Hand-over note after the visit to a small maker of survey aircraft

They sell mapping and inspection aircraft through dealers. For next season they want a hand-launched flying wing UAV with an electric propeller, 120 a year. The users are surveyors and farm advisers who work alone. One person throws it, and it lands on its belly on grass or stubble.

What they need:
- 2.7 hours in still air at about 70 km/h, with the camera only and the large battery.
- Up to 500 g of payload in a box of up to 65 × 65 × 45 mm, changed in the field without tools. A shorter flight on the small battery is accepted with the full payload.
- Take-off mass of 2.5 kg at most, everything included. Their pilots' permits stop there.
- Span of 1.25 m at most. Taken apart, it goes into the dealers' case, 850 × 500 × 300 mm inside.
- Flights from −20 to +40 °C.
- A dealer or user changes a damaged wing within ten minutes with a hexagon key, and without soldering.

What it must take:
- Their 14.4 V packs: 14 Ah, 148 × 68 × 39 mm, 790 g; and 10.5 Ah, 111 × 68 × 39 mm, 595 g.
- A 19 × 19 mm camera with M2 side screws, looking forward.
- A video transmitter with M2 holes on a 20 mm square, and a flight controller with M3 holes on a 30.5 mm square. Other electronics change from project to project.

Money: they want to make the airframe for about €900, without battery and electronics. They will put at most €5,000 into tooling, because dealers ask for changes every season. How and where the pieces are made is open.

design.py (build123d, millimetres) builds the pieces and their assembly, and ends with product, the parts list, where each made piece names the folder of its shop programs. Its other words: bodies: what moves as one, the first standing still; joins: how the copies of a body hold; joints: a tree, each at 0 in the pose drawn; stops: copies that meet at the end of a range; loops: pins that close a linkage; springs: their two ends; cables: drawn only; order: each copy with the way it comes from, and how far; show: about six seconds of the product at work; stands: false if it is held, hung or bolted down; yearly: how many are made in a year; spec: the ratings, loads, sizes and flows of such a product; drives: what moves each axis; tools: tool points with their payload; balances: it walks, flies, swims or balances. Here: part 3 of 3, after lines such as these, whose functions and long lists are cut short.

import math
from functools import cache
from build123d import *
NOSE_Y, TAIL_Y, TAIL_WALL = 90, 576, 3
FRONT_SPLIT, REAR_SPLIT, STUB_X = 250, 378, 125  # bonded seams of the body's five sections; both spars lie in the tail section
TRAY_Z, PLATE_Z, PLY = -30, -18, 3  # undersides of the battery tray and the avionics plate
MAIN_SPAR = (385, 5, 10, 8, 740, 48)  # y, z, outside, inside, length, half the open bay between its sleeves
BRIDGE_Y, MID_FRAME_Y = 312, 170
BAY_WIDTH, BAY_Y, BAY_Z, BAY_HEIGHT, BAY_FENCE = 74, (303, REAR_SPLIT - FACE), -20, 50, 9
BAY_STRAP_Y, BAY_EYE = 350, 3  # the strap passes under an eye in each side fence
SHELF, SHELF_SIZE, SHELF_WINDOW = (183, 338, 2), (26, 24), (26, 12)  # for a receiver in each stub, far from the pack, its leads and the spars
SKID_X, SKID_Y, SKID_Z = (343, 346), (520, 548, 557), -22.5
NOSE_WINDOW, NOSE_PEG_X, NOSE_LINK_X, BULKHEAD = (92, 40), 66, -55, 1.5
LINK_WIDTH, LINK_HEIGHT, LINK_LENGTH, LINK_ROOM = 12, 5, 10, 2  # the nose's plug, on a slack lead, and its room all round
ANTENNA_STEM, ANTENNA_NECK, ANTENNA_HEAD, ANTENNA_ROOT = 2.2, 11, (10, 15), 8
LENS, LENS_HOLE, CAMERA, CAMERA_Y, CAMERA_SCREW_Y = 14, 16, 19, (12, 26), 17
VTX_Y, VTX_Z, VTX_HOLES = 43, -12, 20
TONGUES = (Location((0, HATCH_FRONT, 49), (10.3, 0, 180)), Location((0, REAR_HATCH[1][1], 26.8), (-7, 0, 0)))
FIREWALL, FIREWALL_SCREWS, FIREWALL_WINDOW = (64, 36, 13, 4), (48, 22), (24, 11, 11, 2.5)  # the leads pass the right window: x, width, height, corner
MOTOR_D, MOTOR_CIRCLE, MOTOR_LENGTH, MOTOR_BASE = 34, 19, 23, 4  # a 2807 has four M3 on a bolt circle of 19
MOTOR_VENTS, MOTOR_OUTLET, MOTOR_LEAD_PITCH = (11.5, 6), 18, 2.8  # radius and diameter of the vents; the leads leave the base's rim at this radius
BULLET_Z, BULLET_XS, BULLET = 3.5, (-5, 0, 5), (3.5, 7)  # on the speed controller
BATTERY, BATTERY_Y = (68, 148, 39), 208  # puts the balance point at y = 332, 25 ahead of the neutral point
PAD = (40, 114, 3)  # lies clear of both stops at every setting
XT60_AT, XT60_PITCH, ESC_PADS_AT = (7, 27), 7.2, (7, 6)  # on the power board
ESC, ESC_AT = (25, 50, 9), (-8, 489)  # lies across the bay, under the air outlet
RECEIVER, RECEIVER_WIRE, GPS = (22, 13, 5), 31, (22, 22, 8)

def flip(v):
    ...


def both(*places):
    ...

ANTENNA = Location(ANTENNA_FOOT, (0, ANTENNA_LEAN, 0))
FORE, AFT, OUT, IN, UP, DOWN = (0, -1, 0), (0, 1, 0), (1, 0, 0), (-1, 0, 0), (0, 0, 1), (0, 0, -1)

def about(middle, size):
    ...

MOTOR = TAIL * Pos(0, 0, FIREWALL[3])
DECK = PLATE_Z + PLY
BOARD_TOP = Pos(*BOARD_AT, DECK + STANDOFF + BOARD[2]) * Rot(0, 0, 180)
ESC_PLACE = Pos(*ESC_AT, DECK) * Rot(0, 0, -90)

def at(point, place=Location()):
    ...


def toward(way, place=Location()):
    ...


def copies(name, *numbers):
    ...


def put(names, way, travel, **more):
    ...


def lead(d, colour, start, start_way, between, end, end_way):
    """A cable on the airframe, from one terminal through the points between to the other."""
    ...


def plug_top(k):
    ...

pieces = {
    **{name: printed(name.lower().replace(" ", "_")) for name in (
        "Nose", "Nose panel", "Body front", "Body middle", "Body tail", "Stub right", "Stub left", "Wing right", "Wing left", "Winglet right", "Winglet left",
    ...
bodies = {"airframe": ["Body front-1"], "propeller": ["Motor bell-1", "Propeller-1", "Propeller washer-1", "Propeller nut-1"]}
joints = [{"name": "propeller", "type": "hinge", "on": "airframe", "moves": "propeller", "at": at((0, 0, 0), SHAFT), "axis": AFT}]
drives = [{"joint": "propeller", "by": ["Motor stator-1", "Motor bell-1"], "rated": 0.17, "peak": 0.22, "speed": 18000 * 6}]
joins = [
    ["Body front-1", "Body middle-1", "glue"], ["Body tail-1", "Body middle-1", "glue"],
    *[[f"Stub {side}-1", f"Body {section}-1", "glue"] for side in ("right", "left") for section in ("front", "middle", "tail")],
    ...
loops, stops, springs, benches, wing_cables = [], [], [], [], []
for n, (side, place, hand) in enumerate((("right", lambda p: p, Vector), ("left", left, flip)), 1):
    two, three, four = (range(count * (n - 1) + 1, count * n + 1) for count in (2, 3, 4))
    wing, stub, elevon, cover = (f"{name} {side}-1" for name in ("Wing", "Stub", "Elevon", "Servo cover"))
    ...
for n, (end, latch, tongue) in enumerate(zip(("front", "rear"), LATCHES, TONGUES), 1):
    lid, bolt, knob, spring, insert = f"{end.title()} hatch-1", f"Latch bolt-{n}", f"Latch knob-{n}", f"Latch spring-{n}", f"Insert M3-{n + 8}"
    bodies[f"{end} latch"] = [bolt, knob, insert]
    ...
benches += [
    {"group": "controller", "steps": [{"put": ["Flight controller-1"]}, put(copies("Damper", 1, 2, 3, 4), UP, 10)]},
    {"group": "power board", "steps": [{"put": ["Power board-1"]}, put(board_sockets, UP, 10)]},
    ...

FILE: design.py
order = benches + [
    {"put": ["Body middle-1"]}, put("Body front-1", FORE, 15), put("Body tail-1", AFT, 15),
    put(copies("Insert M3", 5, 6, 7, 8) + ["Link socket-1"], FORE, 15), put(copies("Insert M3", 11, 12, 13, 14), AFT, 10),
    {"put": ["@avionics"], "path": [[0, 0, 10], [0, -230, 0], [0, 0, -6], [0, -200, 0]]}, put(copies("Tray screw", 1, 2, 3, 4), UP, 80),
    # The waxed spars are the jig: the stubs slide on over them and are bonded there, so that all four sleeves of each spar set in line.
    put(["Main spar-1", "Rear spar-1"], OUT, 600), put("@right stub", OUT, 260), put("@left stub", IN, 260),
    {"put": ["@tray"], "path": [[0, 0, 20], [0, -220, 0]]},
    {"put": ["Battery stop-1"], "path": [[0, 0, 6], [0, 30, 0], [0, 0, 90]]}, {"put": ["Rear stop-1"], "path": [[0, 0, 6], [0, -8, 0], [0, 0, 90]]},
    put(copies("Stop screw", 1, 2, 3, 4), UP, 90),
    put("@motor", AFT, 15), put(copies("Firewall screw", 1, 2, 3, 4), AFT, 40),
    {"put": copies("Motor plug", 1, 2, 3), "path": [[BULLET[1] + 0.5, 0, 0], [0, 0, 60]]},
    put(copies("Plug 3-way", 1, 2, 3) + copies("Plug 4-way", 1, 2) + copies("Plug 8-way", 1, 2, 3), UP, 80),
    # The plugs of the wings and the nose hang on slack leads. Each is mated by hand just before its wing or the nose is pushed home, and locates nothing.
    put("Servo plug-1", OUT, 15), put("@right wing", OUT, 180), put("Servo plug-2", IN, 15), put("@left wing", IN, 180), put(copies("Wing screw", 1, 2, 3, 4), UP, 15),
    put("Link plug-1", FORE, 15), put("@nose", FORE, 20), put(copies("Nose screw", 1, 2, 3, 4), FORE, 40),
    {"put": ["Payload strap-1"], "in_place": "threaded"},
    {"put": ["Battery-1"], "path": [[0, 0, 16], [0, 5, 0], [0, 0, 90]]}, {"put": copies("Strap", 1, 2), "in_place": "threaded"}, put("Battery plug-1", UP, 50),
    *({"put": [f"@{end} hatch"], "turn": {"at": at((0, 0, 0), tongue), "axis": toward(IN, tongue), "angle": 7}, "path": [toward((0, -5, 0), tongue), [0, 0, 30]]}
      for end, tongue in zip(("front", "rear"), TONGUES)),
    put("Propeller-1", AFT, 25), put("Propeller washer-1", AFT, 15), put("Propeller nut-1", AFT, 15),
    put("@arming plug", UP, 45),  # only just before the throw
]

# Supply: the 14.4 V pack (40 A, fused and protected) reaches the power board by 14 AWG leads and the XT60 plug; pulling that plug cuts every drive.
#   All its current passes the shunt, whose amplifier gives the flight controller 67 mV for each ampere.
#   The arming plug bridges the board's plus line to the speed controller alone, so the controls can be checked with the motor dead.
#   14.4 V, 35 A peak: through the arming plug and by 14 AWG leads to the 50 A speed controller, then three 16 AWG leads with bullet plugs to the motor.
#   The speed controller is set to 35 A and 500 W at most, and sheds the motor at 12 V; the pack opens only at 80 A or 10 V, so the controls outlast the motor.
#   The three step-down rails lie behind the shunt and a 3 A fuse.
#   6 V, 2 A: J4 and J5, by three-wire leads and the plugs at the wing roots, to the servos, each with its own driver and potentiometer.
#   5 V, 1 A: J3 to the flight controller, which feeds both receivers and signals the speed controller and, through J3, the servos.
#   9 V, 1.5 A: J6, by the plug at the nose joint, to the video transmitter, which feeds the camera and both antennas; J7 is free for a payload of 0.7 A.
# There is no brake, encoder, fan or stop button: the speed controller brakes the propeller, and stops it when its signal is lost.
from_stub, esc_top = [(STUB_X, 346, 7), (88, 356, 16), (68, REAR_SPLIT, 21)], DECK + ESC[2] - 2
cables = wing_cables + [
    lead(3, "grey", plug_top(0), UP, [(9, 402, 17)], plug_top(5), DOWN),
    lead(2.6, "grey", (SHELF[0] - GPS[0] / 2, SHELF[1] + 6, SHELF[2] + 2), IN, [*from_stub, (50, 396, 21), (34, 405, 16)], plug_top(6), DOWN),
    lead(2, "grey", flip((SHELF[0], SHELF[1] + RECEIVER[1] / 2, SHELF[2] + 2)), AFT,
         [(-172, 356, 6), *map(flip, from_stub), (-50, 389, 17), (-12, 390, 17), (5, 401, 23), (16, 412, 16)], plug_top(7), DOWN),
    lead(2, "white", plug_top(8), UP, [(27, 426, 12), (0, 462, 9), (-14, 478, 5)], (-18, ESC_AT[1] - 4, esc_top), DOWN),
    lead(2.6, "yellow", plug_top(3), UP, [(-11, 420, 14), (-27, 413, 13), (-52, 408, 3), (-68, 396, -9), (-72, REAR_SPLIT, -12), (-70, BRIDGE_Y, 0), (-68, FRONT_SPLIT, -8), (-66, MID_FRAME_Y, -8)],
         (NOSE_LINK_X, NOSE_Y + LINK_LENGTH, 0), FORE),
    # The bow behind the transmitter lets the nose be held 60 off the body.
    lead(2.6, "yellow", (NOSE_LINK_X, NOSE_Y - LINK_LENGTH, 0), FORE, [(-43, 65, -4), (-27, 74, -9), (-8, 81, -12), (18, 80, -12), (34, 66, -11), (30, 50, -11)], (14.5, VTX_Y + 3, VTX_Z + 1), IN),
    lead(1.5, "black", (6, CAMERA_Y[1], 3), AFT, [(10, 34.5, 0)], (11.5, VTX_Y - 5, VTX_Z + 2), DOWN),
    *(lead(1.4, "black", (place * Pos(0, 0, -ANTENNA_ROOT)).position, toward(DOWN, place), [(side * 25, 64, 13), (side * 27, 75, 9), (side * 19, 81, 6), (side * 12, 73, 4), (side * 11, 54, 3)], (side * 11, VTX_Y, VTX_Z + 4), DOWN)
      for side, place in zip((1, -1), both(ANTENNA))),
]
# The motor's leads leave the rim of its base and turn forward through the firewall's right window, which passes their plugs.
for k, x in enumerate(BULLET_XS):
    start, z = (ESC_PLACE * Pos(x, ESC[1] / 2 + 8, BULLET_Z)).position, (k - 1) * MOTOR_LEAD_PITCH
    between = [(start.X + 12 + 3.5 * k, 509, start.Z + 3), (30 + k, 545, z - 2), (MOTOR_OUTLET + 9, TAIL_Y - TAIL_WALL / 2, z)]
    cables.append(lead(2.6, "black", start, OUT, between, (MOTOR_OUTLET, TAIL_Y + FIREWALL[3] + MOTOR_BASE / 2, z), IN))
# The pack's leads run along the left wall, clear of the payload.
for k, (colour, x) in enumerate(zip(("black", "red"), about(XT60_AT[0], XT60_PITCH))):
    inlet, outlet = (BOARD_TOP * Pos(x, XT60_AT[1], 24)).position, (BOARD_TOP * Pos(x, ESC_PADS_AT[1])).position
    start, z = (inlet.X, BATTERY_Y + 46, TRAY_Z + PLY + PAD[2] + BATTERY[2]), 30 - 5 * k
    cables += [
        lead(3.6, colour, start, UP, [(inlet.X - 4, 272, 32), (-43, 300, z), (-45, BAY_STRAP_Y + 6, z), (inlet.X - 15 + 2 * k, 376, 31 - 3 * k), (inlet.X - 4, 391, 30)], inlet, DOWN),
        lead(3.6, colour, outlet, UP, [(outlet.X, 439, 11), (outlet.X, 466, 9)], (outlet.X + 1, ESC_AT[1] - 7, esc_top), DOWN),
    ]

product = {
    "name": "Hand-launched flying wing UAV, 1130 mm span",
    "yearly": 120,
    "pieces": pieces,
    "bodies": bodies,
    "joins": joins,
    "joints": joints,
    "loops": loops,
    "stops": stops,
    "springs": springs,
    "drives": drives,
    # The payload bay takes 0.5 kg. Within the flying mass of 2500 g that goes with a 4S3P pack of 595 g, set forward; the largest pack leaves 0.3 kg.
    # The nose takes only what setting the battery aft can balance.
    "tools": [{"on": "Body middle-1", "at": at((0, sum(BAY_Y) / 2, BAY_Z + BAY_HEIGHT / 2)), "payload_kg": 0.5}, {"on": "Camera-1", "at": at((0, 0, 0)), "payload_kg": 0.05}],
    "balances": True,
    "stands": False,
    "cables": cables,
    "order": order,
    "show": [
        {"move": {"right servo": 30, "left servo": 30, "propeller": 360}, "seconds": 1.2},
        {"move": {"right servo": -30, "left servo": -30, "propeller": 1440}, "seconds": 1.3, "steady": True},
        {"move": {"right servo": 40, "left servo": -40, "propeller": 2880}, "seconds": 1.2, "steady": True},
        {"move": {"right servo": -40, "left servo": 40, "propeller": 4320}, "seconds": 1.3, "steady": True},
        {"move": {"right servo": 0, "left servo": 0, "propeller": 5400}, "seconds": 1, "steady": True},
    ],
    # Loads: a wing's share of the lift in a pull-up of 4 g at 2500 g, the thrust on a full pack, the pack in a throw of 5 g,
    # and the pack, the payload, the belly and a skid in a landing of 10 g.
    "spec": {"size": [1130, 700, None], "grams": 2000, "volts": 14.4, "watts": 74, "run_hours": 2.7,
             "loads": [{"on": "Wing right-1", "newtons": 27, "way": UP, "at": at((355, MAIN_SPAR[0], -4))},
                       {"on": "Battery stop-1", "newtons": 78, "way": FORE, "at": at((0, BATTERY_Y - BATTERY[1] / 2, TRAY_Z + PLY + PAD[2] + BATTERY[2] / 4))},
                       {"on": "Rear stop-1", "newtons": 39, "way": AFT, "at": at((0, BATTERY_Y + BATTERY[1] / 2, TRAY_Z + PLY + PAD[2] + BATTERY[2] / 4))},
                       {"on": "Body middle-1", "newtons": 49, "way": DOWN, "at": at((0, sum(BAY_Y) / 2, BAY_Z))},
                       {"on": "Body middle-1", "newtons": 245, "way": UP, "at": at((0, BRIDGE_Y, -44.5))},
                       {"on": "Wing right-1", "newtons": 50, "way": UP, "at": at((sum(SKID_X) / 2, SKID_Y[2] - 5, SKID_Z))},
                       {"on": "Motor stator-1", "newtons": 15, "way": FORE, "at": at((0, 0, 4), MOTOR)}]},
}
